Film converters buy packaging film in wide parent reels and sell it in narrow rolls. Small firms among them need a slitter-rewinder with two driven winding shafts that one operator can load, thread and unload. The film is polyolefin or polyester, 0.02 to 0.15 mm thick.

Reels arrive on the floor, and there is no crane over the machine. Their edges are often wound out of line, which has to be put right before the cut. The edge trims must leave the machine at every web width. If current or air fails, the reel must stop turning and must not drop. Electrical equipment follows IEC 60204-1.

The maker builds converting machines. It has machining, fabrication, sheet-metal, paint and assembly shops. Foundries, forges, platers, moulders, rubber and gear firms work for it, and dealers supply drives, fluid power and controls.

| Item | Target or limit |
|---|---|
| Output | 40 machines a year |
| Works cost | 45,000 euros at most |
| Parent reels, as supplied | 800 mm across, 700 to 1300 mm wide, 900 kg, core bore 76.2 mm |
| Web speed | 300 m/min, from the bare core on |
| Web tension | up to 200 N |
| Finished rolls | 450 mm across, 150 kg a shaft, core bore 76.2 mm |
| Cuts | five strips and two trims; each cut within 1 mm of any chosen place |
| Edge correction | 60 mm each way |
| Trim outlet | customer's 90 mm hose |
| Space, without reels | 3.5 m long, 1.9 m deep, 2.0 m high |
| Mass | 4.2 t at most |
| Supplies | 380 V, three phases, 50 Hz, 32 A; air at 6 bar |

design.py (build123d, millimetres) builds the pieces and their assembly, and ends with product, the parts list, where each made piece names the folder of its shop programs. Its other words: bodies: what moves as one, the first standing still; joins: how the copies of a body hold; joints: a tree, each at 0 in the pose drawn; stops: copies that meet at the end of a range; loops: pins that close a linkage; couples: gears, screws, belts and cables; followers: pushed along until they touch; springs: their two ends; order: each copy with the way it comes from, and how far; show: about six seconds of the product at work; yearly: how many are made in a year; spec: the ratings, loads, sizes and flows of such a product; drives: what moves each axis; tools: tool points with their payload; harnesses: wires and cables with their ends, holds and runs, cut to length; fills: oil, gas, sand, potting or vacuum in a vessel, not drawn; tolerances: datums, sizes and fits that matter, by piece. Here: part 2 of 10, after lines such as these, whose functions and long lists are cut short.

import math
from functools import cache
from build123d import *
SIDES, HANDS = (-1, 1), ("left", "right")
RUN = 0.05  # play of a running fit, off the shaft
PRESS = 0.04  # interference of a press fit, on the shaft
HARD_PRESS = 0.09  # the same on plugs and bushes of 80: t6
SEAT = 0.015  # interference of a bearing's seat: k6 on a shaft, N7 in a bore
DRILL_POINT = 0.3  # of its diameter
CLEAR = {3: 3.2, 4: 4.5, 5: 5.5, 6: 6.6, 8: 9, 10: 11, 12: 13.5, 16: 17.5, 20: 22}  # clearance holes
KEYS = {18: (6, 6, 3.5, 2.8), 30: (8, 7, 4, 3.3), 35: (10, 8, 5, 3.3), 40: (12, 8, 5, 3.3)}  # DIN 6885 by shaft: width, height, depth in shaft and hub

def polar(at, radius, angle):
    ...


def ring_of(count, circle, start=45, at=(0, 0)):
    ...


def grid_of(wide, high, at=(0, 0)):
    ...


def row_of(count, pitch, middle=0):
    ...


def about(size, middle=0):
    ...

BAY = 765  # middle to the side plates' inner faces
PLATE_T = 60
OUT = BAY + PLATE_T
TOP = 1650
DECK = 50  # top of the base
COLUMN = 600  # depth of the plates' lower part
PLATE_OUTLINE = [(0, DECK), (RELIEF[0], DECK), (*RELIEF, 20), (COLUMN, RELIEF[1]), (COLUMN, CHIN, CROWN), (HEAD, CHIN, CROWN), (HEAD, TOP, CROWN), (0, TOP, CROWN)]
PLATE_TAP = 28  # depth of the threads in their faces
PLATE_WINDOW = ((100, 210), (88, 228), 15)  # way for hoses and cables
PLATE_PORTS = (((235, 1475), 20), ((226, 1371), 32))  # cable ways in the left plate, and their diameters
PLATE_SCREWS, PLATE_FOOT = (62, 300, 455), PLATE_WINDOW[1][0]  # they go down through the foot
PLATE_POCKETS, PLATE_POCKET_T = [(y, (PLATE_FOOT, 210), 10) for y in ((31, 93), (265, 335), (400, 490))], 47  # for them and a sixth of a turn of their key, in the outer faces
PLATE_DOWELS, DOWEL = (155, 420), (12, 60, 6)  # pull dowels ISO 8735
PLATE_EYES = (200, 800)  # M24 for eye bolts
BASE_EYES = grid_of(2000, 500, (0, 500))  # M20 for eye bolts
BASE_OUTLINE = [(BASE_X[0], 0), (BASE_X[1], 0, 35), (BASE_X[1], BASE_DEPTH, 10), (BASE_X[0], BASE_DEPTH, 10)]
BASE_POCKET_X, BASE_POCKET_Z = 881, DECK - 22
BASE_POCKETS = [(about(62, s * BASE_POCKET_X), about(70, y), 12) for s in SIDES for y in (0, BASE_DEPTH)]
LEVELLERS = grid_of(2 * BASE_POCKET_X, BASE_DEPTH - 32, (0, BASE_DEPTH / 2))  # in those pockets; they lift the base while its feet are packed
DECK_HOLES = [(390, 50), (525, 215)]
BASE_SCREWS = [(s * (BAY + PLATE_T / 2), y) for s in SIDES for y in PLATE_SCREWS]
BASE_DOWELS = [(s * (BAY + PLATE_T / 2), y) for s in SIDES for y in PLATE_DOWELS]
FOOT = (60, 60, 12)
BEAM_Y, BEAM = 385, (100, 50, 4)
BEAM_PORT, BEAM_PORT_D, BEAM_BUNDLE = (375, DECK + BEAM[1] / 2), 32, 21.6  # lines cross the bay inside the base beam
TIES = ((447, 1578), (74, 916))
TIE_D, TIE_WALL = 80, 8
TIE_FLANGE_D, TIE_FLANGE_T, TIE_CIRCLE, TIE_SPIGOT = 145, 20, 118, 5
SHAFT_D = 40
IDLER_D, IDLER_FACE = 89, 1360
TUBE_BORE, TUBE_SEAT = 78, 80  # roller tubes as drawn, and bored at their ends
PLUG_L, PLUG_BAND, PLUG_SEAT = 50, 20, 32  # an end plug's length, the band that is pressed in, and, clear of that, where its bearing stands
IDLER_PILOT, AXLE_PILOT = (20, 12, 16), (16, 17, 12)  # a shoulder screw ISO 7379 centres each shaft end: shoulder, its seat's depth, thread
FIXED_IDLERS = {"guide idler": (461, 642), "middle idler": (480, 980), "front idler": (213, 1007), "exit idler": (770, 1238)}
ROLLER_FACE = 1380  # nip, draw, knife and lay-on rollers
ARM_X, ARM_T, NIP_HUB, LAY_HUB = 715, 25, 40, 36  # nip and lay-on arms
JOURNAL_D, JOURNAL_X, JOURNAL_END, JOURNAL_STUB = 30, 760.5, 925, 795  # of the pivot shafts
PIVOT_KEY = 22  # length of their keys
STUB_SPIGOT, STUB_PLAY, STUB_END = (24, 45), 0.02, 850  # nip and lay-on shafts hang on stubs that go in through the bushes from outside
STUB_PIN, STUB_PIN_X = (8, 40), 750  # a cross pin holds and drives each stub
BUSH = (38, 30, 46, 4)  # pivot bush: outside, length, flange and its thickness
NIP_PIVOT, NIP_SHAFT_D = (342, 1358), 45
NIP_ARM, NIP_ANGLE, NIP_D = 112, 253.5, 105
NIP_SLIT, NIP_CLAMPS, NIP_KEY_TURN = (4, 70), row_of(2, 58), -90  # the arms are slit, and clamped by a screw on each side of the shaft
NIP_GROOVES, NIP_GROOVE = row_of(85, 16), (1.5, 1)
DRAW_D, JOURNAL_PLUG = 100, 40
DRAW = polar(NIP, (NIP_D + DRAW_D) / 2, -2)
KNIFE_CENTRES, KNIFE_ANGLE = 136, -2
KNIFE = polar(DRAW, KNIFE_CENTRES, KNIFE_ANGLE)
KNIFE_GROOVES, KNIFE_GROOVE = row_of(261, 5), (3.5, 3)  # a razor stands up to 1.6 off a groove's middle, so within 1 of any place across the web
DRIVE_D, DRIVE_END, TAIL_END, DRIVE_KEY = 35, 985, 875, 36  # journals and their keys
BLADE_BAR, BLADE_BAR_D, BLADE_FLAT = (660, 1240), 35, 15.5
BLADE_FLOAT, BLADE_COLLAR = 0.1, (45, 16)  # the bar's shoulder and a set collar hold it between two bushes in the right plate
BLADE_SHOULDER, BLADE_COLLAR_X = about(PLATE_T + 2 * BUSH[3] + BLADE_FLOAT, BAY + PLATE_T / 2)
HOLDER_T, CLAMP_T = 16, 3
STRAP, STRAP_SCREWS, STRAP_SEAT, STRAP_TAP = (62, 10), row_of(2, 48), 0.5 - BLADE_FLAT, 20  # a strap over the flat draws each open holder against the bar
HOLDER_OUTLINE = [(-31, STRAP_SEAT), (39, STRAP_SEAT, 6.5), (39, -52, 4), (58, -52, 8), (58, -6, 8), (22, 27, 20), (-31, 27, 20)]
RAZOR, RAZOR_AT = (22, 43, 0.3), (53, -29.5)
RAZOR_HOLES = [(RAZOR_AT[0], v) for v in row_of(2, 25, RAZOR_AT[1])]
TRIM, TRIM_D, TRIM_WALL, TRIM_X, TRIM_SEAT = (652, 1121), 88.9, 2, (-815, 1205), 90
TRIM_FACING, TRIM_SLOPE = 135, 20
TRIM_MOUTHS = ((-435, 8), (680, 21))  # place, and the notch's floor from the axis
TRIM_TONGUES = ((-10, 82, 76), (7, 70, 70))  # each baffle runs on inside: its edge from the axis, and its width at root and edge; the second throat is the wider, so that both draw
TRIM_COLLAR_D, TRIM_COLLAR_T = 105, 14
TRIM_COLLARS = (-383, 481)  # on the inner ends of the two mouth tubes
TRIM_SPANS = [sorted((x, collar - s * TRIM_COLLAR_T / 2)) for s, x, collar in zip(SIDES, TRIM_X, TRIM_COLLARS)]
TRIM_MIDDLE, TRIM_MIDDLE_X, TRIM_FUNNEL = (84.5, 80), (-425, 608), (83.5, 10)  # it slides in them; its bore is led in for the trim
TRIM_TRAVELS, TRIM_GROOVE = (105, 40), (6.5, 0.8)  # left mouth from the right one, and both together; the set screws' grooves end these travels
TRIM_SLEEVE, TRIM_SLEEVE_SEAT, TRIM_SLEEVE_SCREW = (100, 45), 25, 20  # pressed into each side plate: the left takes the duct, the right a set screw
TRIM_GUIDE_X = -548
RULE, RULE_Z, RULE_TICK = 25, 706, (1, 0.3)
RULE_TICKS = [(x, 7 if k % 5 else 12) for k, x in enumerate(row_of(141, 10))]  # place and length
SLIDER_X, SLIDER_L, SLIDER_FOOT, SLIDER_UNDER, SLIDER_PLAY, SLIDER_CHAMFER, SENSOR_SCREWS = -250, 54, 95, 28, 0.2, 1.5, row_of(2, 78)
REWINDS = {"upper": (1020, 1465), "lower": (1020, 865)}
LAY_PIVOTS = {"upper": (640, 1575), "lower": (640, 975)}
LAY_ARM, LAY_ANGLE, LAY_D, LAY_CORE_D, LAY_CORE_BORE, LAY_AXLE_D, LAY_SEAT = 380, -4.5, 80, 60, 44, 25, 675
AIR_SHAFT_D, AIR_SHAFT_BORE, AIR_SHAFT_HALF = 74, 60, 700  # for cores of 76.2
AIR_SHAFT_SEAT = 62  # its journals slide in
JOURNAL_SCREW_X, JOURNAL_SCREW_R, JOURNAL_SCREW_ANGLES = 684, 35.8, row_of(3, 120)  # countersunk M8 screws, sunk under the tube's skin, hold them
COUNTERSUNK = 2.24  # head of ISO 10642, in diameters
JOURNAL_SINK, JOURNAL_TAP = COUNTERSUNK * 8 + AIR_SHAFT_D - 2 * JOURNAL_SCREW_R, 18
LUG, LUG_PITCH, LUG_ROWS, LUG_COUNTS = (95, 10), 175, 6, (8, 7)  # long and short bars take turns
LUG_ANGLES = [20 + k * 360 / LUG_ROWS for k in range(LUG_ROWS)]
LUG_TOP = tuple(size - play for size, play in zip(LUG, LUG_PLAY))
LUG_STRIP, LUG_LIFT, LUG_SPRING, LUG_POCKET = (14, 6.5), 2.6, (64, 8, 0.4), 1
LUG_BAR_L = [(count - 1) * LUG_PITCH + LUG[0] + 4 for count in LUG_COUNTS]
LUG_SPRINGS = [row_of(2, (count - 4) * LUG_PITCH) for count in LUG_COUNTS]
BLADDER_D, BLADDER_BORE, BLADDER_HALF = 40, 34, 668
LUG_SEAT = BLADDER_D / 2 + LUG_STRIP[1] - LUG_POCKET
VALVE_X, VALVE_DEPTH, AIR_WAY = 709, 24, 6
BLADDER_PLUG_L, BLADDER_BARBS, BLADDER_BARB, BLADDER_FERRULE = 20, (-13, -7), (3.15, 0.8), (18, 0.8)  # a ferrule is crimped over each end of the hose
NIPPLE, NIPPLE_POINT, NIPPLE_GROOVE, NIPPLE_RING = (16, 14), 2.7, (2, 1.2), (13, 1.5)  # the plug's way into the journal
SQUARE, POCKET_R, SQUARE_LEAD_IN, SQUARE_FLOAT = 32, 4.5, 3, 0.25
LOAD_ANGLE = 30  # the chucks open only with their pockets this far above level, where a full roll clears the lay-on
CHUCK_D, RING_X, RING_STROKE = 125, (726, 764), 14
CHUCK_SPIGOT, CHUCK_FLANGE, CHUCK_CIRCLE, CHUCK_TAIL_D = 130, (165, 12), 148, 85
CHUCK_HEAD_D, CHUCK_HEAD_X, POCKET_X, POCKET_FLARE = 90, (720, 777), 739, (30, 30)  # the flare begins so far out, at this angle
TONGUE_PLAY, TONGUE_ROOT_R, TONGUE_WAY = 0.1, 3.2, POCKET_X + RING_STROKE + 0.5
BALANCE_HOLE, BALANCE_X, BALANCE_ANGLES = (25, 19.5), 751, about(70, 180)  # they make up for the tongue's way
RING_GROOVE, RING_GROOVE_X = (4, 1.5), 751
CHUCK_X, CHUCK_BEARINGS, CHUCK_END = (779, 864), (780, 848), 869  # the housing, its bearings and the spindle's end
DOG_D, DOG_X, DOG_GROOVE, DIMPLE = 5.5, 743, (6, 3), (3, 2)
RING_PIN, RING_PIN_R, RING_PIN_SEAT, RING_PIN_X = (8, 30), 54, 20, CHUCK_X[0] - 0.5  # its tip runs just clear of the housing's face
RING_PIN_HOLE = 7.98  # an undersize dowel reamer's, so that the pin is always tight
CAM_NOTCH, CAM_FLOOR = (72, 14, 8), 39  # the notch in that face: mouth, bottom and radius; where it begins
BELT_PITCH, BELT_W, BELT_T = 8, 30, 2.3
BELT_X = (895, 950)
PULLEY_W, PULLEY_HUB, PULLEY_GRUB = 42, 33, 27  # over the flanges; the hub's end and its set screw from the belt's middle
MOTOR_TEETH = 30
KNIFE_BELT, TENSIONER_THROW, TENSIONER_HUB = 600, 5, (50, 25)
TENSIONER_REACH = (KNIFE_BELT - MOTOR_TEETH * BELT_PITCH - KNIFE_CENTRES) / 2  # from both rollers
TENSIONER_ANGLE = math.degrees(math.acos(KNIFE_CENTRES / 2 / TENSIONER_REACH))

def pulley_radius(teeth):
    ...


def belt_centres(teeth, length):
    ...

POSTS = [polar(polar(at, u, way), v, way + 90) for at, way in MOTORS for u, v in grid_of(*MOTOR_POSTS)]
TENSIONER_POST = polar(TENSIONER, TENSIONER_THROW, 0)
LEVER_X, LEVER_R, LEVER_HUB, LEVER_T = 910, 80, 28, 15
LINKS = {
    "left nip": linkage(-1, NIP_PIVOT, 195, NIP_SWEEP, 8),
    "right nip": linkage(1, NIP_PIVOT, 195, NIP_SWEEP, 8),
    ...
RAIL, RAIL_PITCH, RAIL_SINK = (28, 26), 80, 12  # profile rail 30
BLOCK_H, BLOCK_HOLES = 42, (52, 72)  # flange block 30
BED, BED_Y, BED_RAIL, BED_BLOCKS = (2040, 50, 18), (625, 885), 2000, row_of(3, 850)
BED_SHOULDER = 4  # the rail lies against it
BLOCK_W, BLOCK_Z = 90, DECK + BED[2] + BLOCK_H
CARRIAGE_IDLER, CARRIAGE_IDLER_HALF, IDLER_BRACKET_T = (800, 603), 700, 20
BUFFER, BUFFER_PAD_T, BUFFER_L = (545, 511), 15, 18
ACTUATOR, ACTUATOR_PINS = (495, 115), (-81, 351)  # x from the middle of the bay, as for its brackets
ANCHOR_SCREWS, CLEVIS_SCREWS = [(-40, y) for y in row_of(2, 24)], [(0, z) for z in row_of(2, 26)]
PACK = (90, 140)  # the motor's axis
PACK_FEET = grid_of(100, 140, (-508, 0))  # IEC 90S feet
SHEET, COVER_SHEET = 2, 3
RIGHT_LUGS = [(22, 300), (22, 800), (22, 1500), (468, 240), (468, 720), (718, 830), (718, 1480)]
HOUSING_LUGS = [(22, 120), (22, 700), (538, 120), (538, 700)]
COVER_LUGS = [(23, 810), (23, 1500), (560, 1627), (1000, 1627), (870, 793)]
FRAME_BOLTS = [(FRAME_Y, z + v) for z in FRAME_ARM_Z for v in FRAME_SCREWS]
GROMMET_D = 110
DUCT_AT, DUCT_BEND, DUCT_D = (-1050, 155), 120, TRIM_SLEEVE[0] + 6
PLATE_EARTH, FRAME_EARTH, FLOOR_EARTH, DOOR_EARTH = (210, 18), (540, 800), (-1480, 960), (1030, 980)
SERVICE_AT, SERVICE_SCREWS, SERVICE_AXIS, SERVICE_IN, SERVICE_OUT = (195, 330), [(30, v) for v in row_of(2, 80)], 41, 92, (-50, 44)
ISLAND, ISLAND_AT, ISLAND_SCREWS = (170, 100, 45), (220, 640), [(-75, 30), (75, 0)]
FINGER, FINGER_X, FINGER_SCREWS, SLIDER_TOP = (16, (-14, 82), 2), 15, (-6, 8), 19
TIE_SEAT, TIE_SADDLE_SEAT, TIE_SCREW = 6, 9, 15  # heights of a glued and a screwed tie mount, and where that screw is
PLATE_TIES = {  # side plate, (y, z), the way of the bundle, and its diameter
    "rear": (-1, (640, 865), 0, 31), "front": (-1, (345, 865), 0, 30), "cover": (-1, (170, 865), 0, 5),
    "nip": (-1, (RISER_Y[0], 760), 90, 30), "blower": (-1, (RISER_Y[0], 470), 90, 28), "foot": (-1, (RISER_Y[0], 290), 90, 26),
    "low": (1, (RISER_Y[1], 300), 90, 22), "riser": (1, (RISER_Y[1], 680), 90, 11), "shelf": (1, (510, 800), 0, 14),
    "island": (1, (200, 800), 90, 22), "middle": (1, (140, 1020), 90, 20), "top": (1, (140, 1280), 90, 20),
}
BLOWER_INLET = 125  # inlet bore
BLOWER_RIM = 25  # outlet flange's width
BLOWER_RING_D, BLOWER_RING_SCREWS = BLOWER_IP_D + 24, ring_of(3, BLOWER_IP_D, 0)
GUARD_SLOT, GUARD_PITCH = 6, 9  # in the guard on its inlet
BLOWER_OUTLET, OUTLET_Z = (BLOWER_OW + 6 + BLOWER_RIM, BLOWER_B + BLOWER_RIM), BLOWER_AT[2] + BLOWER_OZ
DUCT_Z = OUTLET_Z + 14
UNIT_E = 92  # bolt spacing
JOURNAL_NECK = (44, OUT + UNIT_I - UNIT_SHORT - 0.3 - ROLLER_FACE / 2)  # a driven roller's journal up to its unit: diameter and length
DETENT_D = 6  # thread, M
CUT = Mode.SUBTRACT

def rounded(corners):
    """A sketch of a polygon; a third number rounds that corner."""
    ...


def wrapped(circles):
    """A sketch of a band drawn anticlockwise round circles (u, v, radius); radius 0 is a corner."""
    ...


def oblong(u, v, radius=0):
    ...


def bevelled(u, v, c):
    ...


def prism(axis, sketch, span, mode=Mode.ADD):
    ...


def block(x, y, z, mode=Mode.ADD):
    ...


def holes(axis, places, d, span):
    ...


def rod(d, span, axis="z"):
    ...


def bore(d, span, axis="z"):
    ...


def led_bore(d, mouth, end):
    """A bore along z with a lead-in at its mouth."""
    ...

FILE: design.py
def pointed_hole(mouth, d, depth):
    """A blind hole along the z of its mouth, with the drill's point beyond its depth."""
    low = (Align.CENTER, Align.CENTER, Align.MIN)
    with Locations(mouth):
        Cylinder(d / 2, depth, align=low, mode=CUT)
        with Locations((0, 0, depth)):
            Cone(d / 2, 0, DRILL_POINT * d, align=low, mode=CUT)


def hexagon(flats, span, mode=Mode.ADD, axis="z", at=(0, 0)):
    prism(axis, rounded(ring_of(6, flats / math.cos(math.pi / 6), 0, at)), span, mode)


def turned(profile, mode=Mode.ADD):
    """A closed profile of (diameter, z), revolved about z."""
    with BuildSketch(Plane.XZ) as section:
        Polygon(*[(d / 2, z) for d, z in profile], align=None)
    revolve(section.sketch, Axis.Z, mode=mode)


def stepped(start, *steps, inside=0, lead=1):
    """A shaft along z from start, by steps (diameter, up to z), with both ends chamfered."""
    profile, z = [], start
    for d, end in steps:
        profile, z = [*profile, (d, z), (d, end)], end
    first, last = steps[0][0], steps[-1][0]
    turned([(inside, start), (first - 2 * lead, start), (first, start + lead), *profile[1:-1], (last, z - lead), (last - 2 * lead, z), (inside, z)])


def tube(d, inside, span, grooves=(), groove=(0, 0), mode=Mode.ADD):
    width, root = groove[0], d - 2 * groove[1]
    cuts = [point for z in grooves for point in ((d, z - width / 2), (root, z - width / 2), (root, z + width / 2), (d, z + width / 2))]
    turned([(inside, span[0]), (d, span[0]), *cuts, (d, span[1]), (inside, span[1])], mode)


def folded(axis, path, t, span):
    """A bent sheet: path is one face, with the radius of each bend there, and the metal lies to its right."""
    points, other = [Vector(*p[:2]) for p in path], []
    ways = [(b - a).normalized() for a, b in zip(points, points[1:])]
    for k, point in enumerate(points):
        a, b = ways[max(k - 1, 0)], ways[min(k, len(ways) - 1)]
        moved = point + Vector(a.Y + b.Y, -a.X - b.X) * (t / (1 + a.dot(b)))
        other.append((moved.X, moved.Y, path[k][2] + math.copysign(t, a.cross(b).Z) if len(path[k]) > 2 else 0))
    prism(axis, rounded([*path, *other[::-1]]), span)


def slot(first, second, width):
    return wrapped([(*first, width / 2), (*second, width / 2)])


def arc_slot(radius, start, sweep, width):
    with BuildSketch() as flat:
        with BuildLine(mode=Mode.PRIVATE) as middle:
            CenterArc((0, 0), radius, start, sweep)
        SlotArc(middle.edge(), width)
    return flat.sketch


def keyseat(d, middle, length, angle=0):
    """The seat for a hub that points along angle; keys lie on the hub's far side."""
    width, height, depth, _ = KEYS[d]
    way = Vector(*polar((0, 0), -1, angle))
    plane = Plane(way * (d / 2 - depth) + Vector(0, 0, middle), x_dir=(0, 0, 1), z_dir=way)
    extrude(plane * slot(*[(u, 0) for u in about(length - width)], width), amount=height, dir=way, mode=CUT)


def keyed_bore(d, span, grub=None, turn=0):
    """A bore with its keyway at the angle turn from -x, and an M8 set screw from -y at the height grub."""
    for mouth in span:
        led_bore(d, mouth, sum(span) / 2)
    with Locations(Rot(0, 0, turn)):
        block((-d / 2 - KEYS[d][3], 0), about(KEYS[d][0]), span, CUT)
    if grub is not None:
        holes("y", [(0, grub)], 8, (-45, 0))


def clip_groove(d, face, s=1):
    """The groove of a circlip that stands outward of z = s * face."""
    root, thick, _ = CIRCLIPS[d]
    tube(d + 1, root, (s * face, s * (face + thick + 0.1)), mode=CUT)


# Standard parts
CAP_HEADS = {3: (5.5, 2.5), 4: (7, 3), 5: (8.5, 4), 6: (10, 5), 8: (13, 6), 10: (16, 8), 12: (18, 10), 16: (24, 14), 20: (30, 17)}  # head, key
HEX_HEADS = {5: (8, 3.5, 4.7), 6: (10, 4, 5.2), 8: (13, 5.3, 6.8), 10: (16, 6.4, 8.4), 12: (18, 7.5, 10.8), 16: (24, 10, 14.8)}  # flats, head, nut
BUTTON_HEADS = {4: (7.6, 2.2, 2.5), 5: (9.5, 2.75, 3), 6: (10.5, 3.3, 4)}  # head, height, key
BEARINGS = {6005: (25, 32, 47, 12), 6008: (40, 49, 68, 15), 6210: (50, 62.8, 90, 20)}  # bore, inner ring, outside, width
CIRCLIPS = {12: (11.5, 1, 2.1), 16: (15.2, 1, 2.2), 25: (23.9, 1.2, 3), 30: (28.6, 1.5, 3.5), 40: (37.5, 1.75, 4.4)}  # DIN 471: groove, thickness, width


@cache
def make_screw(standard, d, length):
    with BuildPart() as screw:
        turned([(0, -length), (d - 1.2, -length), (d, 0.6 - length), (d, 0), (0, 0)])
        if standard == "ISO4762":
            head, key = CAP_HEADS[d]
            turned([(0, 0), (head, 0), (head, 0.9 * d), (head - 0.18 * d, d), (0, d)])
            hexagon(key, (0.45 * d, d), CUT)
        elif standard == "ISO4017":
            hexagon(HEX_HEADS[d][0], (0, HEX_HEADS[d][1]))
        elif standard == "ISO10642":
            turned([(0, 0), (COUNTERSUNK * d, 0), (0, -COUNTERSUNK * d / 2)])
            hexagon(CAP_HEADS[d][1] - 1, (-0.35 * d, 0), CUT)
        elif standard == "ISO7380":
            head, high, key = BUTTON_HEADS[d]
            turned([(0, 0), (head, 0), (head, 0.15 * high), (0.9 * head, 0.4 * high), (0.5 * head, high), (0, high)])
            hexagon(key, (0.35 * high, high), CUT)
        else:
            hexagon(d / 2, (-d / 2, 0), CUT)
    return screw.part


@cache
def make_nut(d):
    with BuildPart() as nut:
        hexagon(HEX_HEADS[d][0], (0, HEX_HEADS[d][2]))
        bore(d, (0, d))
    return nut.part


@cache
def make_shoulder_screw(d, length, thread, tail):
    with BuildPart() as screw:
        stepped(-length - tail, (thread, -length), (d - RUN, 0), (1.5 * d, 0.6 * d), lead=0.6)
        hexagon(d / 2, (0.2 * d, d), CUT)
    return screw.part


@cache
def make_dowel(d, length, thread=0):
    with BuildPart() as dowel:
        stepped(0, (d + SEAT, length), lead=d / 10)
        if thread:  # for a puller
            bore(thread, (length - 2 * thread, length))
    return dowel.part


@cache
def make_o_ring(inside, cord):
    with BuildPart() as ring:
        Torus((inside + cord) / 2, cord / 2)
    return ring.part


@cache
def make_grease_nipple():
    with BuildPart() as nipple:
        turned([(0, -5.5), (4.8, -5.5), (6, -4.9), (6, 3), (4.9, 4.4), (4.9, 5.8), (6.5, 6.8), (6.5, 7.9), (3.2, 10.5), (0, 10.5)])
        hexagon(7, (0, 3))
        bore(2.5, (-5.5, 8))
    return nipple.part


@cache
def make_inner_ring(number):
    d, rim, _, width = BEARINGS[number]
    with BuildPart() as ring:
        tube(rim, d, (0, width))
    return ring.part


@cache
def make_outer_ring(number):
    _, rim, outside, width = BEARINGS[number]
    with BuildPart() as ring:
        stepped(0, (outside, width), inside=rim + 0.1, lead=0.3)
    return ring.part


@cache
def make_circlip(d):
    root, thick, wide = CIRCLIPS[d]
    with BuildPart() as clip:
        tube(root + 2 * wide, root, (0, thick))
        block(about(d / 7), (-d, 0), (0, thick), CUT)
        holes("z", [polar((0, 0), (root + wide) / 2, 270 + s * 18) for s in SIDES], wide / 2, (0, thick))
    return clip.part


@cache
def make_key(d, length):
    width, height, depth, _ = KEYS[d]
    with BuildPart() as key:
        prism("x", slot(*[(0, z) for z in about(length - width)], width), (depth - d / 2, depth - d / 2 - height))
    return key.part


def rail_section(play):
    w, waist, h = RAIL[0] / 2 + play, 10.25 + play, RAIL[1]
    half = [(w, -play), (w, 0.45 * h), (waist, 0.58 * h), (waist, 0.68 * h), (w, 0.8 * h), (w, 0.95 * h + play), (w - 0.05 * h, h + play)]
    return rounded([*half, *[(-y, z) for y, z in half[::-1]]])


def rail_holes(length, middle=0):
    return row_of(length // RAIL_PITCH, RAIL_PITCH, middle)


@cache
def make_rail(length):
    with BuildPart() as rail:
        prism("x", rail_section(0), about(length))
        holes("z", [(x, 0) for x in rail_holes(length)], CLEAR[8], (0, RAIL[1]))
        holes("z", [(x, 0) for x in rail_holes(length)], 14, (RAIL[1] - RAIL_SINK, RAIL[1]))
    return rail.part


@cache
def make_rail_block():
    with BuildPart() as runner:
        block(about(70), about(58), (6, BLOCK_H))
        block(about(70), about(BLOCK_W), (BLOCK_H - 16, BLOCK_H))
        block(about(97.4), about(56), (6, BLOCK_H - 2))  # end caps with wipers
        prism("x", rail_section(0.15), about(100), CUT)
        holes("z", grid_of(*BLOCK_HOLES), 10, (BLOCK_H - 16, BLOCK_H))
    return runner.part


def toothed_rim(teeth):
    radius, half = pulley_radius(teeth), PULLEY_W / 2
    rod(2 * radius, about(PULLEY_W))
    holes("z", ring_of(teeth, 2 * radius - 1.6, 0), 5.2, about(PULLEY_W))
    for s in SIDES:
        rod(2 * radius + 9, (s * (half - 2), s * half))


@cache
def make_pulley(teeth):
    with BuildPart() as pulley:
        toothed_rim(teeth)
        rod(60, (PULLEY_W / 2, PULLEY_HUB))
        keyed_bore(DRIVE_D, (-PULLEY_W / 2, PULLEY_HUB), PULLEY_GRUB)
    return pulley.part


@cache
def make_tension_pulley():
    with BuildPart() as pulley:
        toothed_rim(MOTOR_TEETH)
        bore(TENSIONER_HUB[0] + 0.1, about(PULLEY_W))
    return pulley.part


@cache
def make_tension_hub():
    d, length = TENSIONER_HUB
    with BuildPart() as hub:  # turned about its screw to tighten the belt
        rod(d, (0, length))
        hexagon(36, (length, length + 10))
        holes("z", [(TENSIONER_THROW, 0)], CLEAR[12], (0, length + 10))
    return hub.part


def belt_round(wheels):
    # The belt's teeth are left off
    with BuildPart() as belt:
        prism("z", wrapped([(x, y, r + BELT_T) for x, y, r in wheels]), about(BELT_W))
        prism("z", wrapped(wheels), about(BELT_W), CUT)
    return belt.part


@cache
def make_belt(teeth, length):
    return belt_round([(0, 0, pulley_radius(teeth)), (belt_centres(teeth, length), 0, pulley_radius(MOTOR_TEETH))])


@cache
def make_knife_belt():
    return belt_round([(*at, pulley_radius(MOTOR_TEETH)) for at in ((0, 0), (KNIFE_CENTRES, 0), polar((0, 0), TENSIONER_REACH, TENSIONER_ANGLE))])


# Frame
@cache
def make_base_plate():
    with BuildPart() as base:
        prism("z", rounded(BASE_OUTLINE), (FOOT[2], DECK))
        for pocket in BASE_POCKETS:
            prism("z", oblong(*pocket), (BASE_POCKET_Z, DECK), CUT)
        holes("z", LEVELLERS, 16, (0, DECK))
        holes("z", BASE_DOWELS, DOWEL[0], (0, DECK))
        for d, places in base_threads():
            holes("z", places, d, (0, DECK))
    return base.part


def base_threads():
    return [(8, [(x, PACK[0] + y) for x, y in PACK_FEET]), (10, [(ACTUATOR_PINS[0] + x, ACTUATOR[0] + y) for x, y in ANCHOR_SCREWS] + DECK_HOLES), (20, BASE_EYES + BASE_SCREWS)]


@cache
def make_foot():
    with BuildPart() as foot:
        block(about(FOOT[0]), about(FOOT[1]), (0, FOOT[2]))
    return foot.part


@cache
def make_base_beam():
    wide, high, wall = BEAM
    with BuildPart() as beam:
        prism("x", oblong(about(wide), (0, high), 1.5 * wall), about(2 * BAY - 2))
        prism("x", oblong(about(wide - 2 * wall), (wall, high - wall), wall / 2), about(2 * BAY), CUT)
    return beam.part


@cache
def make_rail_bed():
    with BuildPart() as bed:
        block(about(BED[0]), about(BED[1]), (0, BED[2] + BED_SHOULDER))
        block(about(BED[0]), (-BED[1], RAIL[0] / 2), (BED[2], BED[2] + BED_SHOULDER), CUT)
        holes("z", [(x, 0) for x in rail_holes(BED_RAIL)], 8, (0, BED[2]))  # rail bed 30
    return bed.part


def plate_seats(s):
    """The draw and knife rollers can be drawn out through the left plate."""
    return [(CHUCK_SPIGOT, [*REWINDS.values()]), (BUSH[0], [NIP_PIVOT, BLADE_BAR, *LAY_PIVOTS.values()]), (TRIM_SEAT, [TRIM]), (DRAW_D + 4 if s < 0 else 50, [DRAW, KNIFE])]


def sleeve_seat(s):
    """Both trim sleeves stand out to the left."""
    face = min(0, s * PLATE_T)
    return face, face + TRIM_SLEEVE_SEAT


def plate_passages(s):
    return [(BEAM_PORT_D, [BEAM_PORT])] + [(d, [at]) for at, d in PLATE_PORTS if s < 0]


def plate_threads(s):
    """Rows of size, places, axis, and from where to where."""
    inner, outer, middle = (0, s * PLATE_TAP), (s * PLATE_T, s * (PLATE_T - PLATE_TAP)), s * PLATE_T / 2
    units = [(at[0] + y, at[1] + z) for at, screws in ((SERVICE_AT, SERVICE_SCREWS), (ISLAND_AT, ISLAND_SCREWS)) for y, z in screws]
    return [
        (12, [p for at in TIES for p in ring_of(4, TIE_CIRCLE, at=at)], "x", inner),
        (10, [BUFFER], "x", inner),
        (12, [p for at in (DRAW, KNIFE) for p in grid_of(UNIT_E, UNIT_E, at)] + ([*POSTS, TENSIONER_POST, *FRAME_BOLTS] if s < 0 else []), "x", outer),  # UCF207 frame
        (16, [link["post"] for link in LINKS.values() if link["s"] == s], "x", outer),
        (8, HOUSING_LUGS + COVER_LUGS if s < 0 else RIGHT_LUGS, "x", outer),
        (8, [p for at in REWINDS.values() for p in ring_of(4, CHUCK_CIRCLE, 45 + LOAD_ANGLE, at)], "x", outer),
        (6, [polar(at, TIE_SCREW, way) for plate, at, way, _ in PLATE_TIES.values() if plate == s] + ([FRAME_EARTH] if s < 0 else units), "x", (s * PLATE_T, s * (PLATE_T - 18))),
        (24, [(middle, y) for y in PLATE_EYES], "z", (TOP, TOP - 48)),
        (8, [(middle, RULE_Z)], "y", (COLUMN, COLUMN - 22)),
    ]


def side_plate(s):
    """The inner face lies on x = 0."""
    through = (0, s * PLATE_T)
    with BuildPart() as plate:
        prism("x", rounded(PLATE_OUTLINE), through)
        prism("x", oblong(*PLATE_WINDOW), through, CUT)
        for d, places in plate_seats(s) + plate_passages(s):
            holes("x", places, d, through)
        holes("x", FIXED_IDLERS.values(), IDLER_PILOT[0], through)
        holes("x", [TRIM], TRIM_SLEEVE[0], sleeve_seat(s))
        for d, places, axis, span in plate_threads(s):
            holes(axis, places, d, span)
        for pocket in PLATE_POCKETS:
            prism("x", oblong(*pocket), (s * (PLATE_T - PLATE_POCKET_T), s * PLATE_T), CUT)
        for d, row in ((CLEAR[20], PLATE_SCREWS), (DOWEL[0], PLATE_DOWELS)):
            holes("z", [(s * PLATE_T / 2, y) for y in row], d, (DECK, PLATE_FOOT))
    return plate.part


@cache
def make_left_side_plate():
    return side_plate(-1)


@cache
def make_right_side_plate():
    return side_plate(1)


@cache
def make_tie_tube():
    with BuildPart() as tie:
        tube(TIE_D, TIE_D - 2 * TIE_WALL, about(2 * (BAY - TIE_FLANGE_T)))
    return tie.part


@cache
def make_tie_flange():
    with BuildPart() as flange:
        stepped(-TIE_FLANGE_T, (TIE_FLANGE_D, 0), lead=1.5)
        stepped(-TIE_FLANGE_T - TIE_SPIGOT, (TIE_D - 2 * TIE_WALL - 0.5, -TIE_FLANGE_T / 2))  # centres the tube for welding
        bore(40, (-TIE_FLANGE_T - TIE_SPIGOT, 0))
        holes("z", ring_of(4, TIE_CIRCLE), CLEAR[12], (-TIE_FLANGE_T, 0))
    return flange.part


# Idlers
def end_seats(face, depth):
    for s in SIDES:
        bore(TUBE_SEAT, (s * (face / 2 - depth), s * face / 2))


@cache
def make_idler_tube():
    with BuildPart() as shell:
        stepped(-IDLER_FACE / 2, (IDLER_D, IDLER_FACE / 2), inside=TUBE_BORE)
        end_seats(IDLER_FACE, PLUG_L)
    return shell.part


@cache
def make_roller_plug():
    tight, free = TUBE_SEAT + HARD_PRESS, TUBE_SEAT - RUN
    with BuildPart() as plug:
        stepped(0, (tight, PLUG_L), inside=60)
        turned([(tight, PLUG_BAND), (free, PLUG_BAND + 2), (free, PLUG_L), (tight + 1, PLUG_L), (tight + 1, PLUG_BAND)], CUT)
        led_bore(BEARINGS[6008][2] - SEAT, PLUG_L, PLUG_SEAT)  # housing seat 6008
    return plug.part


def bearing_x(face):
    """Where the bearings of a roller with end plugs begin and end."""
    start = face / 2 - PLUG_L + PLUG_SEAT
    return start, start + BEARINGS[6008][3]


def still_shaft(d, half, clip, pilot):
    shoulder, depth, thread = pilot
    with BuildPart() as shaft:
        stepped(-half, (d, half))
        for s in SIDES:
            clip_groove(d, clip, s)
            bore(shoulder, (s * (half - depth), s * half))
            bore(thread, (s * (half - depth - 2 * thread), s * half))
    return shaft.part


@cache
def make_idler_shaft():
    return still_shaft(SHAFT_D, BAY, bearing_x(IDLER_FACE)[1], IDLER_PILOT)


@cache
def make_carriage_idler_shaft():
    return still_shaft(SHAFT_D, CARRIAGE_IDLER_HALF, bearing_x(IDLER_FACE)[1], IDLER_PILOT)


# Nip, draw and knife rollers
@cache
def make_pivot_bush():
    outside, length, flange, thick = BUSH
    with BuildPart() as bush:
        stepped(-thick, (flange, 0), (outside + PRESS, length - thick), inside=JOURNAL_D, lead=0.5)
    return bush.part


def stub_sockets(angle):
    d, length = STUB_SPIGOT
    for s in SIDES:
        bore(d, (s * (JOURNAL_X - length - 2), s * JOURNAL_X))
    with Locations(Rot(0, 0, angle)):
        holes("x", [(0, s * STUB_PIN_X) for s in SIDES], RING_PIN_HOLE, about(2 * SHAFT_D))


def pivot_stub(end, keys):
    d, length = STUB_SPIGOT
    with BuildPart() as stub:
        stepped(-length, (d - STUB_PLAY, 0), (JOURNAL_D - RUN, end - JOURNAL_X))
        holes("x", [(0, STUB_PIN_X - JOURNAL_X)], RING_PIN_HOLE, about(SHAFT_D))
        for x in keys:
            keyseat(JOURNAL_D, x - JOURNAL_X, PIVOT_KEY)
    return stub.part


@cache
def make_lever_stub():
    return pivot_stub(JOURNAL_END, [LEVER_X])


@cache
def make_tail_stub():
    return pivot_stub(STUB_END, ())


@cache
def make_nip_shaft():
    arm = SHAFT_D - RUN
    with BuildPart() as shaft:
        stepped(-JOURNAL_X, (arm, -ARM_X), (NIP_SHAFT_D, ARM_X), (arm, JOURNAL_X))
        stub_sockets(LINKS["right nip"]["lever"])
        for s in SIDES:
            keyseat(SHAFT_D, s * (ARM_X + ARM_T / 2), PIVOT_KEY, NIP_ANGLE + NIP_KEY_TURN)
    return shaft.part


def nip_arm_blank():
    with BuildPart() as arm:
        prism("z", bevelled((-50, NIP_ARM + 34), about(2 * NIP_HUB), 14), about(ARM_T))
        keyed_bore(SHAFT_D, about(ARM_T), turn=NIP_KEY_TURN)
        holes("z", [(NIP_ARM, 0)], AXLE_PILOT[0], about(ARM_T))
    return arm.part


@cache
def make_nip_arm():
    (wide, reach), screws, blank = NIP_SLIT, [(x, 0) for x in NIP_CLAMPS], nip_arm_blank()
    with BuildPart() as arm:
        add(blank)
        prism("z", slot((-reach, 0), (reach, 0), wide), about(ARM_T), CUT)
        holes("y", screws, CLEAR[8], (-NIP_HUB, 0))
        holes("y", screws, 8, (0, NIP_HUB))
    return arm.part


@cache
def make_nip_axle():
    return still_shaft(SHAFT_D, ARM_X, bearing_x(ROLLER_FACE)[1], AXLE_PILOT)


@cache
def make_nip_core():
    with BuildPart() as core:
        tube(IDLER_D, TUBE_BORE, about(ROLLER_FACE))
        end_seats(ROLLER_FACE, PLUG_L)
    return core.part


@cache
def make_nip_cover():
    with BuildPart() as cover:
        tube(NIP_D, IDLER_D, about(ROLLER_FACE), NIP_GROOVES, NIP_GROOVE)  # the grooves let the air out from under the web
    return cover.part


@cache
def make_draw_roller():
    with BuildPart() as shell:
        stepped(-ROLLER_FACE / 2, (DRAW_D, ROLLER_FACE / 2), inside=TUBE_BORE)
        end_seats(ROLLER_FACE, JOURNAL_PLUG)
    return shell.part


@cache
def make_grooved_roller():
    with BuildPart() as shell:
        tube(DRAW_D, TUBE_BORE, about(ROLLER_FACE), KNIFE_GROOVES, KNIFE_GROOVE)
        end_seats(ROLLER_FACE, JOURNAL_PLUG)
    return shell.part


def journal(end, keys, stock=0):
    half = ROLLER_FACE / 2
    with BuildPart() as stub:
        stepped(-JOURNAL_PLUG, (TUBE_SEAT - RUN, 0), (JOURNAL_NECK[0] + stock, JOURNAL_NECK[1]), (DRIVE_D + stock, end - half))
        for x in keys:
            keyseat(DRIVE_D, x - half, DRIVE_KEY)
    return stub.part


@cache
def make_drive_journal():
    return journal(DRIVE_END, BELT_X)


@cache
def make_tail_journal():
    return journal(TAIL_END, ())


# Razors
@cache
def make_blade_bar():
    with BuildPart() as bar:
        stepped(-JOURNAL_STUB, (JOURNAL_D - RUN, -JOURNAL_X), (BLADE_BAR_D - RUN, BLADE_SHOULDER), (JOURNAL_D - RUN, JOURNAL_END))
        block(about(BLADE_BAR_D), (BLADE_FLAT, BLADE_BAR_D), about(2 * BAY), CUT)  # the flat lines up the holders
        keyseat(JOURNAL_D, LEVER_X, PIVOT_KEY, LINKS["blade bar"]["lever"])
    return bar.part


@cache
def make_blade_bar_collar():
    outside, length = BLADE_COLLAR
    with BuildPart() as collar:
        stepped(0, (outside, length), inside=JOURNAL_D)
        holes("y", [(0, length / 2)], 8, (-outside, 0))
    return collar.part


@cache
def make_blade_holder():
    with BuildPart() as holder:
        prism("z", rounded(HOLDER_OUTLINE), (-HOLDER_T, 0))
        prism("z", slot((0, 0), (0, -BLADE_BAR_D), BLADE_BAR_D), (-HOLDER_T, 0), CUT)
        holes("y", [(x, -HOLDER_T / 2) for x in STRAP_SCREWS], 5, (STRAP_SEAT, STRAP_SEAT + STRAP_TAP))
        holes("z", RAZOR_HOLES, 4, (-12, 0))
    return holder.part


@cache
def make_holder_strap():
    long, thick = STRAP
    with BuildPart() as strap:
        block(about(long), (-thick, 0), about(HOLDER_T))
        holes("y", [(x, 0) for x in STRAP_SCREWS], CLEAR[5], (-thick, 0))
    return strap.part


@cache
def make_razor_blade():
    (back, edge), t = about(RAZOR[0], RAZOR_AT[0]), RAZOR[2]
    with BuildPart() as razor:
        prism("y", rounded([(back, 0), (edge - 1.2, 0), (edge, t / 2), (edge - 1.2, t), (back, t)]), about(RAZOR[1], RAZOR_AT[1]))
        holes("z", [*RAZOR_HOLES, RAZOR_AT], CLEAR[4], (0, t))
    return razor.part


@cache
def make_blade_clamp():
    with BuildPart() as clamp:
        prism("z", oblong((43, 59), about(40, RAZOR_AT[1]), 3), (0, CLAMP_T))
        holes("z", RAZOR_HOLES, CLEAR[4], (0, CLAMP_T))
    return clamp.part


# Trim extraction: the blower's air is squeezed under each baffle and draws the edge trim in behind it
def trim_mouth(z, throat):
    radius = TRIM_D / 2 + 1
    return [(throat, z), (radius, z - (radius - throat) / math.tan(math.radians(TRIM_SLOPE))), (radius, z)]


def trim_groove(screw, travel):
    """Width, length and corner radius of the groove that a set screw's tip runs in."""
    return about(TRIM_GROOVE[0]), about(travel + TRIM_GROOVE[0], screw + travel / 2), 3


def mouth_tube(k):
    tube(TRIM_D, TRIM_D - 2 * TRIM_WALL, TRIM_SPANS[k])
    prism("y", rounded(trim_mouth(*TRIM_MOUTHS[k])), about(2 * TRIM_D), CUT)
    holes("x", [(0, TRIM_COLLARS[k])], CLEAR[6], (-TRIM_D, 0))


@cache
def make_left_trim_tube():
    with BuildPart() as pipe:
        mouth_tube(0)
        with Locations(Rot(0, 0, 90 - TRIM_FACING)):
            holes("x", [(0, TRIM_GUIDE_X)], 8, (0, TRIM_D))
    return pipe.part


@cache
def make_right_trim_tube():
    with BuildPart() as pipe:
        mouth_tube(1)
        prism("x", oblong(*trim_groove(BAY - TRIM_SLEEVE_SCREW, TRIM_TRAVELS[1])), (-TRIM_D, TRIM_GROOVE[1] - TRIM_D / 2), CUT)
    return pipe.part


@cache
def make_middle_trim_tube():
    (d, inside), (mouth, depth), start = TRIM_MIDDLE, TRIM_FUNNEL, TRIM_MIDDLE_X[0]
    with BuildPart() as pipe:
        tube(d, inside, TRIM_MIDDLE_X)
        turned([(0, start), (mouth, start), (inside, start + depth), (0, start + depth)], CUT)
        prism("x", oblong(*trim_groove(TRIM_COLLARS[1], TRIM_TRAVELS[0])), (-d, TRIM_GROOVE[1] - d / 2), CUT)
    return pipe.part


@cache
def make_trim_sleeve():
    d, length = TRIM_SLEEVE
    with BuildPart() as sleeve:
        stepped(-TRIM_SLEEVE_SEAT, (d + HARD_PRESS, 0), (d, length), inside=TRIM_D + 0.6)
        holes("x", [(0, TRIM_SLEEVE_SCREW)], 6, (0, d))
    return sleeve.part


def trim_baffle(k):
    rise, (edge, wide, narrow) = math.sin(math.radians(TRIM_SLOPE)), TRIM_TONGUES[k]
    root = TRIM_MOUTHS[k][1] / rise + 2.5  # clear of the notch's corner
    with BuildPart() as baffle:
        with BuildSketch():
            Ellipse(TRIM_D / 2 / rise, TRIM_D / 2)
        extrude(amount=1.5)
        block((-TRIM_D / rise, root), about(2 * TRIM_D), (0, 1.5), CUT)
        prism("z", rounded([(edge / rise, -narrow / 2), (root, -wide / 2), (root, wide / 2), (edge / rise, narrow / 2)]), (0, 1.5))
    return baffle.part


@cache
def make_trim_baffle():
    return trim_baffle(0)


@cache
def make_small_trim_baffle():
    return trim_baffle(1)


@cache
def make_trim_collar():
    with BuildPart() as collar:
        stepped(-TRIM_COLLAR_T / 2, (TRIM_COLLAR_D, TRIM_COLLAR_T / 2), inside=TRIM_D + 0.3)
        bore(6, (0, TRIM_COLLAR_D), "x")
    return collar.part


@cache
def make_trim_guide():
    with BuildPart() as peg:
        turned([(0, -2), (7.9, -2), (7.9, 0), (16, 0), (12, 5), (12, 9), (30, 14), (32, 20), (28, 27), (0, 27)])
    return peg.part


@cache
def make_trim_grommet():
    with BuildPart() as grommet:
        tube(GROMMET_D + 10, TRIM_D, (-SHEET - 3, 3), [-SHEET / 2], (SHEET, 5))
    return grommet.part


@cache
def make_blower_flange():
    with BuildPart() as flange:
        prism("z", oblong(about(BLOWER_OUTLET[0] + BLOWER_RIM), about(BLOWER_OUTLET[1] + BLOWER_RIM), 5), (0, 4))
        bore(TRIM_SLEEVE[0] - 2 * TRIM_WALL, (0, 4))
        holes("z", grid_of(*BLOWER_OUTLET), CLEAR[6], (0, 4))
    return flange.part


@cache
def make_blower_guard():
    with BuildPart() as guard:
        rod(BLOWER_RING_D, (0, SHEET))
        with BuildSketch():
            for y in row_of(BLOWER_INLET // GUARD_PITCH, GUARD_PITCH):
                with Locations((0, y)):
                    SlotOverall(round(math.sqrt(BLOWER_INLET**2 - 4 * y**2)), GUARD_SLOT)
        extrude(amount=SHEET, mode=CUT)
        holes("z", BLOWER_RING_SCREWS, CLEAR[5], (0, SHEET))
    return guard.part


@cache
def make_blower_spigot():
    with BuildPart() as spigot:
        tube(TRIM_SLEEVE[0], TRIM_SLEEVE[0] - 2 * TRIM_WALL, (4, 44))
    return spigot.part


@cache
def make_trim_duct():
    (x, y), (far, z) = DUCT_AT, TRIM
    with BuildPart() as duct:
        with BuildLine() as way:
            FilletPolyline((x, y, DUCT_Z), (x, y, z), (x, far, z), (-OUT - 10, far, z), radius=DUCT_BEND)
        with BuildSketch(Plane((x, y, DUCT_Z))):
            Circle(DUCT_D / 2)
            Circle(TRIM_SLEEVE[0] / 2, mode=CUT)
        sweep(path=way.line)
    return duct.part


@cache
def make_duct_clip():
    with BuildPart() as clip:
        tube(DUCT_D + 1.6, DUCT_D, about(12))
        block((DUCT_D / 2 + 0.4, DUCT_D / 2 + 11), about(22), about(12))
    return clip.part


# Web guide sensor
@cache
def make_sensor_rule():
    width, depth = RULE_TICK
    with BuildPart() as rule:
        block(about(2 * OUT), about(RULE), about(RULE))
        holes("y", [(s * (BAY + PLATE_T / 2), 0) for s in SIDES], CLEAR[8], about(RULE))
        with BuildSketch(Plane.XZ.offset(RULE / 2)):
            for length in {length for _, length in RULE_TICKS}:
                with Locations(*[(x, RULE / 2) for x, long in RULE_TICKS if long == length]):
                    SlotOverall(2 * length, width, rotation=90)
        extrude(amount=-depth, mode=CUT)
    return rule.part

@cache
def make_sensor_slider():
    with BuildPart() as slider:
        prism("z", oblong(about(SLIDER_L), (-20, 24), 3), (-20, SLIDER_TOP))
        chamfer(slider.edges().group_by(Axis.Z)[-1], SLIDER_CHAMFER)
        prism("z", oblong(about(SLIDER_FOOT), (-32, 24), 3), (-SLIDER_UNDER, -20))
        block(about(SLIDER_L), about(RULE + SLIDER_PLAY, SLIDER_PLAY / 2), about(RULE + SLIDER_PLAY, -SLIDER_PLAY / 2), CUT)
        bore(6, (0, 24), "y")
        holes("z", [(x, -23) for x in SENSOR_SCREWS], CLEAR[4], (-SLIDER_UNDER, -20))
        holes("z", [(FINGER_X, y) for y in FINGER_SCREWS], 4, (0, SLIDER_TOP))
    return slider.part


@cache
def make_guide_sensor():
    with BuildPart() as sensor:
        prism("z", oblong(about(90), (-30, 15), 4), (-30, 0))
        block((-45, -20), (-8, 15), (-30, 0), CUT)  # room for its plug
        holes("z", [(0, -8)], 20, (-30, -27))  # lens
        holes("z", [(x, -23) for x in SENSOR_SCREWS], 4, (-10, 0))
    return sensor.part


@cache
def make_slider_thumb_screw():
    with BuildPart() as screw:
        stepped(-16, (6, 0), (12, 10), (24, 15), lead=0.6)
    return screw.part


# Rewinds
@cache
def make_chuck_housing():
    (start, end), (flange, thick), width = CHUCK_X, CHUCK_FLANGE, BEARINGS[6008][3]
    with BuildPart() as housing:
        stepped(0, (CHUCK_SPIGOT - RUN, OUT - start), (flange, OUT + thick - start), (CHUCK_TAIL_D, end - start), inside=60)
        led_bore(BEARINGS[6008][2] - SEAT, 0, CHUCK_BEARINGS[0] + width - start)  # housing seats 6008
        led_bore(BEARINGS[6008][2] - SEAT, end - start, CHUCK_BEARINGS[1] - start)
        prism("x", rounded(cam_notch()), (CAM_FLOOR, CHUCK_SPIGOT), CUT)
        holes("z", ring_of(4, CHUCK_CIRCLE), CLEAR[8], (0, end - start))
    return housing.part


def cam_notch():
    """The ring's pin finds it only at the loading angle; as the spindle turns, either flank pushes the ring shut."""
    mouth, bottom, radius = CAM_NOTCH
    return [(mouth / 2, 0), (bottom / 2, RING_STROKE, radius), (-bottom / 2, RING_STROKE, radius), (-mouth / 2, 0)]


def chuck_pocket(back):
    """A pocket from back to the rim, with a flared mouth."""
    flare = (POCKET_FLARE[0], SQUARE / 2)
    half = [polar(flare, 20, POCKET_FLARE[1]), flare, (back, SQUARE / 2, POCKET_R)]
    return [*half, *[(x, -y, *radius) for x, y, *radius in half[::-1]]]


def chuck_spindle(driven):
    start, radius, (width, depth) = CHUCK_HEAD_X[0], CHUCK_HEAD_D / 2, DOG_GROOVE
    steps = [(CHUCK_HEAD_D - 2 * RUN, CHUCK_HEAD_X[1]), (48, CHUCK_BEARINGS[0]), (SHAFT_D + SEAT, CHUCK_END)] + [(DRIVE_D, BELT_X[0] + PULLEY_HUB)] * driven
    middle = DOG_X + RING_STROKE / 2 - start
    with BuildPart() as spindle:
        stepped(0, *[(d, x - start) for d, x in steps])
        prism("z", rounded(chuck_pocket(-SQUARE / 2)), (0, POCKET_X - start), CUT)
        prism("z", rounded(chuck_pocket(SQUARE / 2)), (0, TONGUE_WAY - start), CUT)
        prism("y", slot(*[(0, z) for z in about(RING_STROKE + DOG_D - width, middle)], width), (radius - depth, radius), CUT)  # its ends stop the ring's dog screw
        holes("y", [(0, z) for z in about(RING_STROKE, middle)], DIMPLE[0], (DIMPLE[1] - radius, -radius))
        for angle in BALANCE_ANGLES:
            pointed_hole(Rot(0, 0, angle) * Pos(radius, 0, BALANCE_X - start) * Rot(0, -90, 0), *BALANCE_HOLE)
        clip_groove(SHAFT_D, CHUCK_BEARINGS[1] + BEARINGS[6008][3] - start)
        if driven:
            keyseat(DRIVE_D, BELT_X[0] - start, DRIVE_KEY)
    return spindle.part


@cache
def make_drive_spindle():
    return chuck_spindle(True)


@cache
def make_tail_spindle():
    return chuck_spindle(False)


def ring_mouth():
    """The ring's bore, less the tongue that shuts the pocket."""
    back, half = SQUARE / 2 + TONGUE_PLAY, SQUARE / 2 - 2 * TONGUE_PLAY
    tongue = oblong((back, CHUCK_D), about(2 * half), POCKET_R + 0.5)
    with BuildSketch() as mouth:
        Circle(CHUCK_HEAD_D / 2)
        add(tongue, mode=CUT)
        fillet(mouth.vertices().group_by(Axis.X)[-1], TONGUE_ROOT_R)
    return mouth.sketch


@cache
def make_chuck_ring():
    start, length = RING_X[0], RING_X[1] - RING_X[0]
    with BuildPart() as ring:  # slides toward the side plate to open; its tongue keys it to the spindle
        stepped(0, (CHUCK_D, length), lead=2.5)
        tube(CHUCK_D + 1, CHUCK_D - 2 * RING_GROOVE[1], about(RING_GROOVE[0], RING_GROOVE_X - start), mode=CUT)
        bore(CHUCK_HEAD_D, (POCKET_X - start, length))
        prism("z", ring_mouth(), (0, POCKET_X - start), CUT)
        holes("y", [(0, DOG_X - start)], 8, (0, CHUCK_D))
        holes("y", [(0, DOG_X - start)], DETENT_D, (-CHUCK_D, 0))
        pointed_hole(Pos(RING_PIN_R, 0, length) * Rot(0, 180, 0), RING_PIN_HOLE, RING_PIN_SEAT)
    return ring.part


@cache
def make_ring_dog_screw():
    with BuildPart() as screw:
        stepped(-20, (DOG_D, -16), (8, 0), lead=0.3)
        hexagon(4, (-4, 0), CUT)
    return screw.part


def journal_screws(z, radius, turn=0):
    return [Rot(0, 0, turn + angle) * Pos(radius, 0, z) * Rot(0, 90, 0) for angle in JOURNAL_SCREW_ANGLES]


@cache
def make_air_shaft_tube():
    with BuildPart() as shaft:
        tube(AIR_SHAFT_D, AIR_SHAFT_BORE, about(2 * AIR_SHAFT_HALF))
        for s in SIDES:
            led_bore(AIR_SHAFT_SEAT, s * AIR_SHAFT_HALF, s * (BLADDER_HALF - 1))
            with Locations(*journal_screws(s * JOURNAL_SCREW_X, AIR_SHAFT_D / 2, LOAD_ANGLE)):
                CounterSinkHole(8.4 / 2, JOURNAL_SINK / 2, AIR_SHAFT_D / 4, 90)
        for k, angle in enumerate(LUG_ANGLES):
            with BuildSketch(Plane((0, 0, 0), x_dir=(0, 0, 1), z_dir=(*polar((0, 0), 1, angle), 0))):
                with Locations(*[(z, 0) for z in row_of(LUG_COUNTS[k % 2], LUG_PITCH)]):
                    SlotOverall(*LUG)
            extrude(amount=AIR_SHAFT_D, mode=CUT)
    return shaft.part


@cache
def make_lug_spring():
    (length, width, t), floor = LUG_SPRING, LUG_SEAT
    with BuildPart() as spring:  # a bow that pushes its bar in when the air is let out
        with BuildSketch() as bow:
            with BuildLine():
                under = ThreePointArc((floor, -length / 2), (AIR_SHAFT_BORE / 2 - t, 0), (floor, length / 2))
                over = ThreePointArc((floor + t, -length / 2), (AIR_SHAFT_BORE / 2, 0), (floor + t, length / 2))
                for end in (0, 1):
                    Line(under @ end, over @ end)
            make_face()
        prism("y", bow.sketch, about(width))
    return spring.part


def spring_pocket(middle):
    return about(LUG_SPRING[1] + 0.2), about(LUG_SPRING[0] + 3, middle), 2


def lug_bar(k):
    (length, width), row = LUG_TOP, row_of(LUG_COUNTS[k], LUG_PITCH)
    floor, top = BLADDER_D / 2, BLADDER_D / 2 + LUG_STRIP[1]
    with BuildPart() as bar:
        block((floor, top), about(LUG_STRIP[0]), about(LUG_BAR_L[k]))
        for middle in row:
            prism("x", slot(*[(0, z) for z in about(length - width, middle)], width), (floor, AIR_SHAFT_D / 2))
        for middle in LUG_SPRINGS[k]:
            prism("x", oblong(*spring_pocket(middle)), (LUG_SEAT, top), CUT)
    return bar.part


@cache
def make_long_lug_bar():
    return lug_bar(0)


@cache
def make_short_lug_bar():
    return lug_bar(1)


@cache
def make_air_shaft_bladder():
    length, wall = BLADDER_FERRULE
    with BuildPart() as bladder:
        tube(BLADDER_D, BLADDER_BORE, about(2 * BLADDER_HALF))
        for s in SIDES:  # squeezed under the ferrules
            tube(BLADDER_D + 1, BLADDER_D - 2 * wall, (s * (BLADDER_HALF - length), s * BLADDER_HALF), mode=CUT)
    return bladder.part


@cache
def make_bladder_plug():
    d, length = NIPPLE
    with BuildPart() as plug:
        stepped(-BLADDER_PLUG_L, (BLADDER_BORE, 0), (d - RUN, length), inside=AIR_WAY)
        for z in BLADDER_BARBS:
            tube(BLADDER_BORE + 1, BLADDER_BORE - 2 * BLADDER_BARB[1], about(BLADDER_BARB[0], z), mode=CUT)
        tube(d, d - 2 * NIPPLE_GROOVE[1], about(NIPPLE_GROOVE[0], length / 2), mode=CUT)
    return plug.part


@cache
def make_bladder_ferrule():
    length, wall = BLADDER_FERRULE
    with BuildPart() as ferrule:
        tube(BLADDER_D, BLADDER_D - 2 * wall, (-length, 0))
    return ferrule.part


@cache
def make_air_shaft_journal():
    plug, valve, end = (x - AIR_SHAFT_HALF for x in (BLADDER_HALF, VALVE_X, POCKET_X - SQUARE_FLOAT))
    with BuildPart() as stub:
        stepped(plug, (AIR_SHAFT_SEAT - RUN, 0), (AIR_SHAFT_D, 2 * valve))
        prism("z", oblong(about(SQUARE - 0.1), about(SQUARE - 0.1), POCKET_R + 0.5), (2 * valve, end))
        chamfer(stub.edges().group_by(Axis.Z)[-1], SQUARE_LEAD_IN)
        floor = plug + NIPPLE[1] + 2
        led_bore(NIPPLE[0], plug, floor)
        turned([(0, floor), (NIPPLE[0] - 1, floor), (0, floor + NIPPLE_POINT)], CUT)
        bore(AIR_WAY, (plug, valve + 4))
        holes("x", [(0, valve)], AIR_WAY, (-AIR_SHAFT_D / 2, 0))
        holes("x", [(0, valve)], 10, (-AIR_SHAFT_D / 2, VALVE_DEPTH - AIR_SHAFT_D / 2))
        with Locations(*journal_screws(JOURNAL_SCREW_X - AIR_SHAFT_HALF, AIR_SHAFT_SEAT / 2)):
            bore(8, (2 - JOURNAL_TAP, 1))
    return stub.part


@cache
def make_air_shaft_valve():
    with BuildPart() as valve:
        stepped(-18, (10, 0), lead=0.5)
        hexagon(5, (-4, 0), CUT)
    return valve.part


@cache
def make_lay_on_shaft():
    arm = SHAFT_D - RUN
    with BuildPart() as shaft:
        stepped(-JOURNAL_X, (arm, -ARM_X), (SHAFT_D, ARM_X), (arm, JOURNAL_X))
        stub_sockets(LINKS["upper lay-on"]["lever"])
        for s in SIDES:
            clip_groove(SHAFT_D, bearing_x(IDLER_FACE)[1], s)
            keyseat(SHAFT_D, s * (ARM_X + ARM_T / 2), PIVOT_KEY, LAY_ANGLE)
    return shaft.part


@cache
def make_lay_on_arm():
    with BuildPart() as arm:
        prism("z", wrapped([(0, 0, LAY_HUB), (LAY_ARM, 0, 14)]), about(ARM_T))
        keyed_bore(SHAFT_D, about(ARM_T), 0)
        holes("z", [(LAY_ARM, 0)], AXLE_PILOT[0], about(ARM_T))
    return arm.part


@cache
def make_lay_on_axle():
    return still_shaft(LAY_AXLE_D, ARM_X, LAY_SEAT + BEARINGS[6005][3], AXLE_PILOT)


@cache
def make_lay_on_core():
    with BuildPart() as core:
        tube(LAY_CORE_D, LAY_CORE_BORE, about(ROLLER_FACE))
        for s in SIDES:
            bore(BEARINGS[6005][2] - SEAT, (s * LAY_SEAT, s * ROLLER_FACE / 2))  # housing seat 6005
    return core.part


@cache
def make_lay_on_cover():
    with BuildPart() as cover:
        stepped(-ROLLER_FACE / 2, (LAY_D, ROLLER_FACE / 2), inside=LAY_CORE_D, lead=2)
    return cover.part
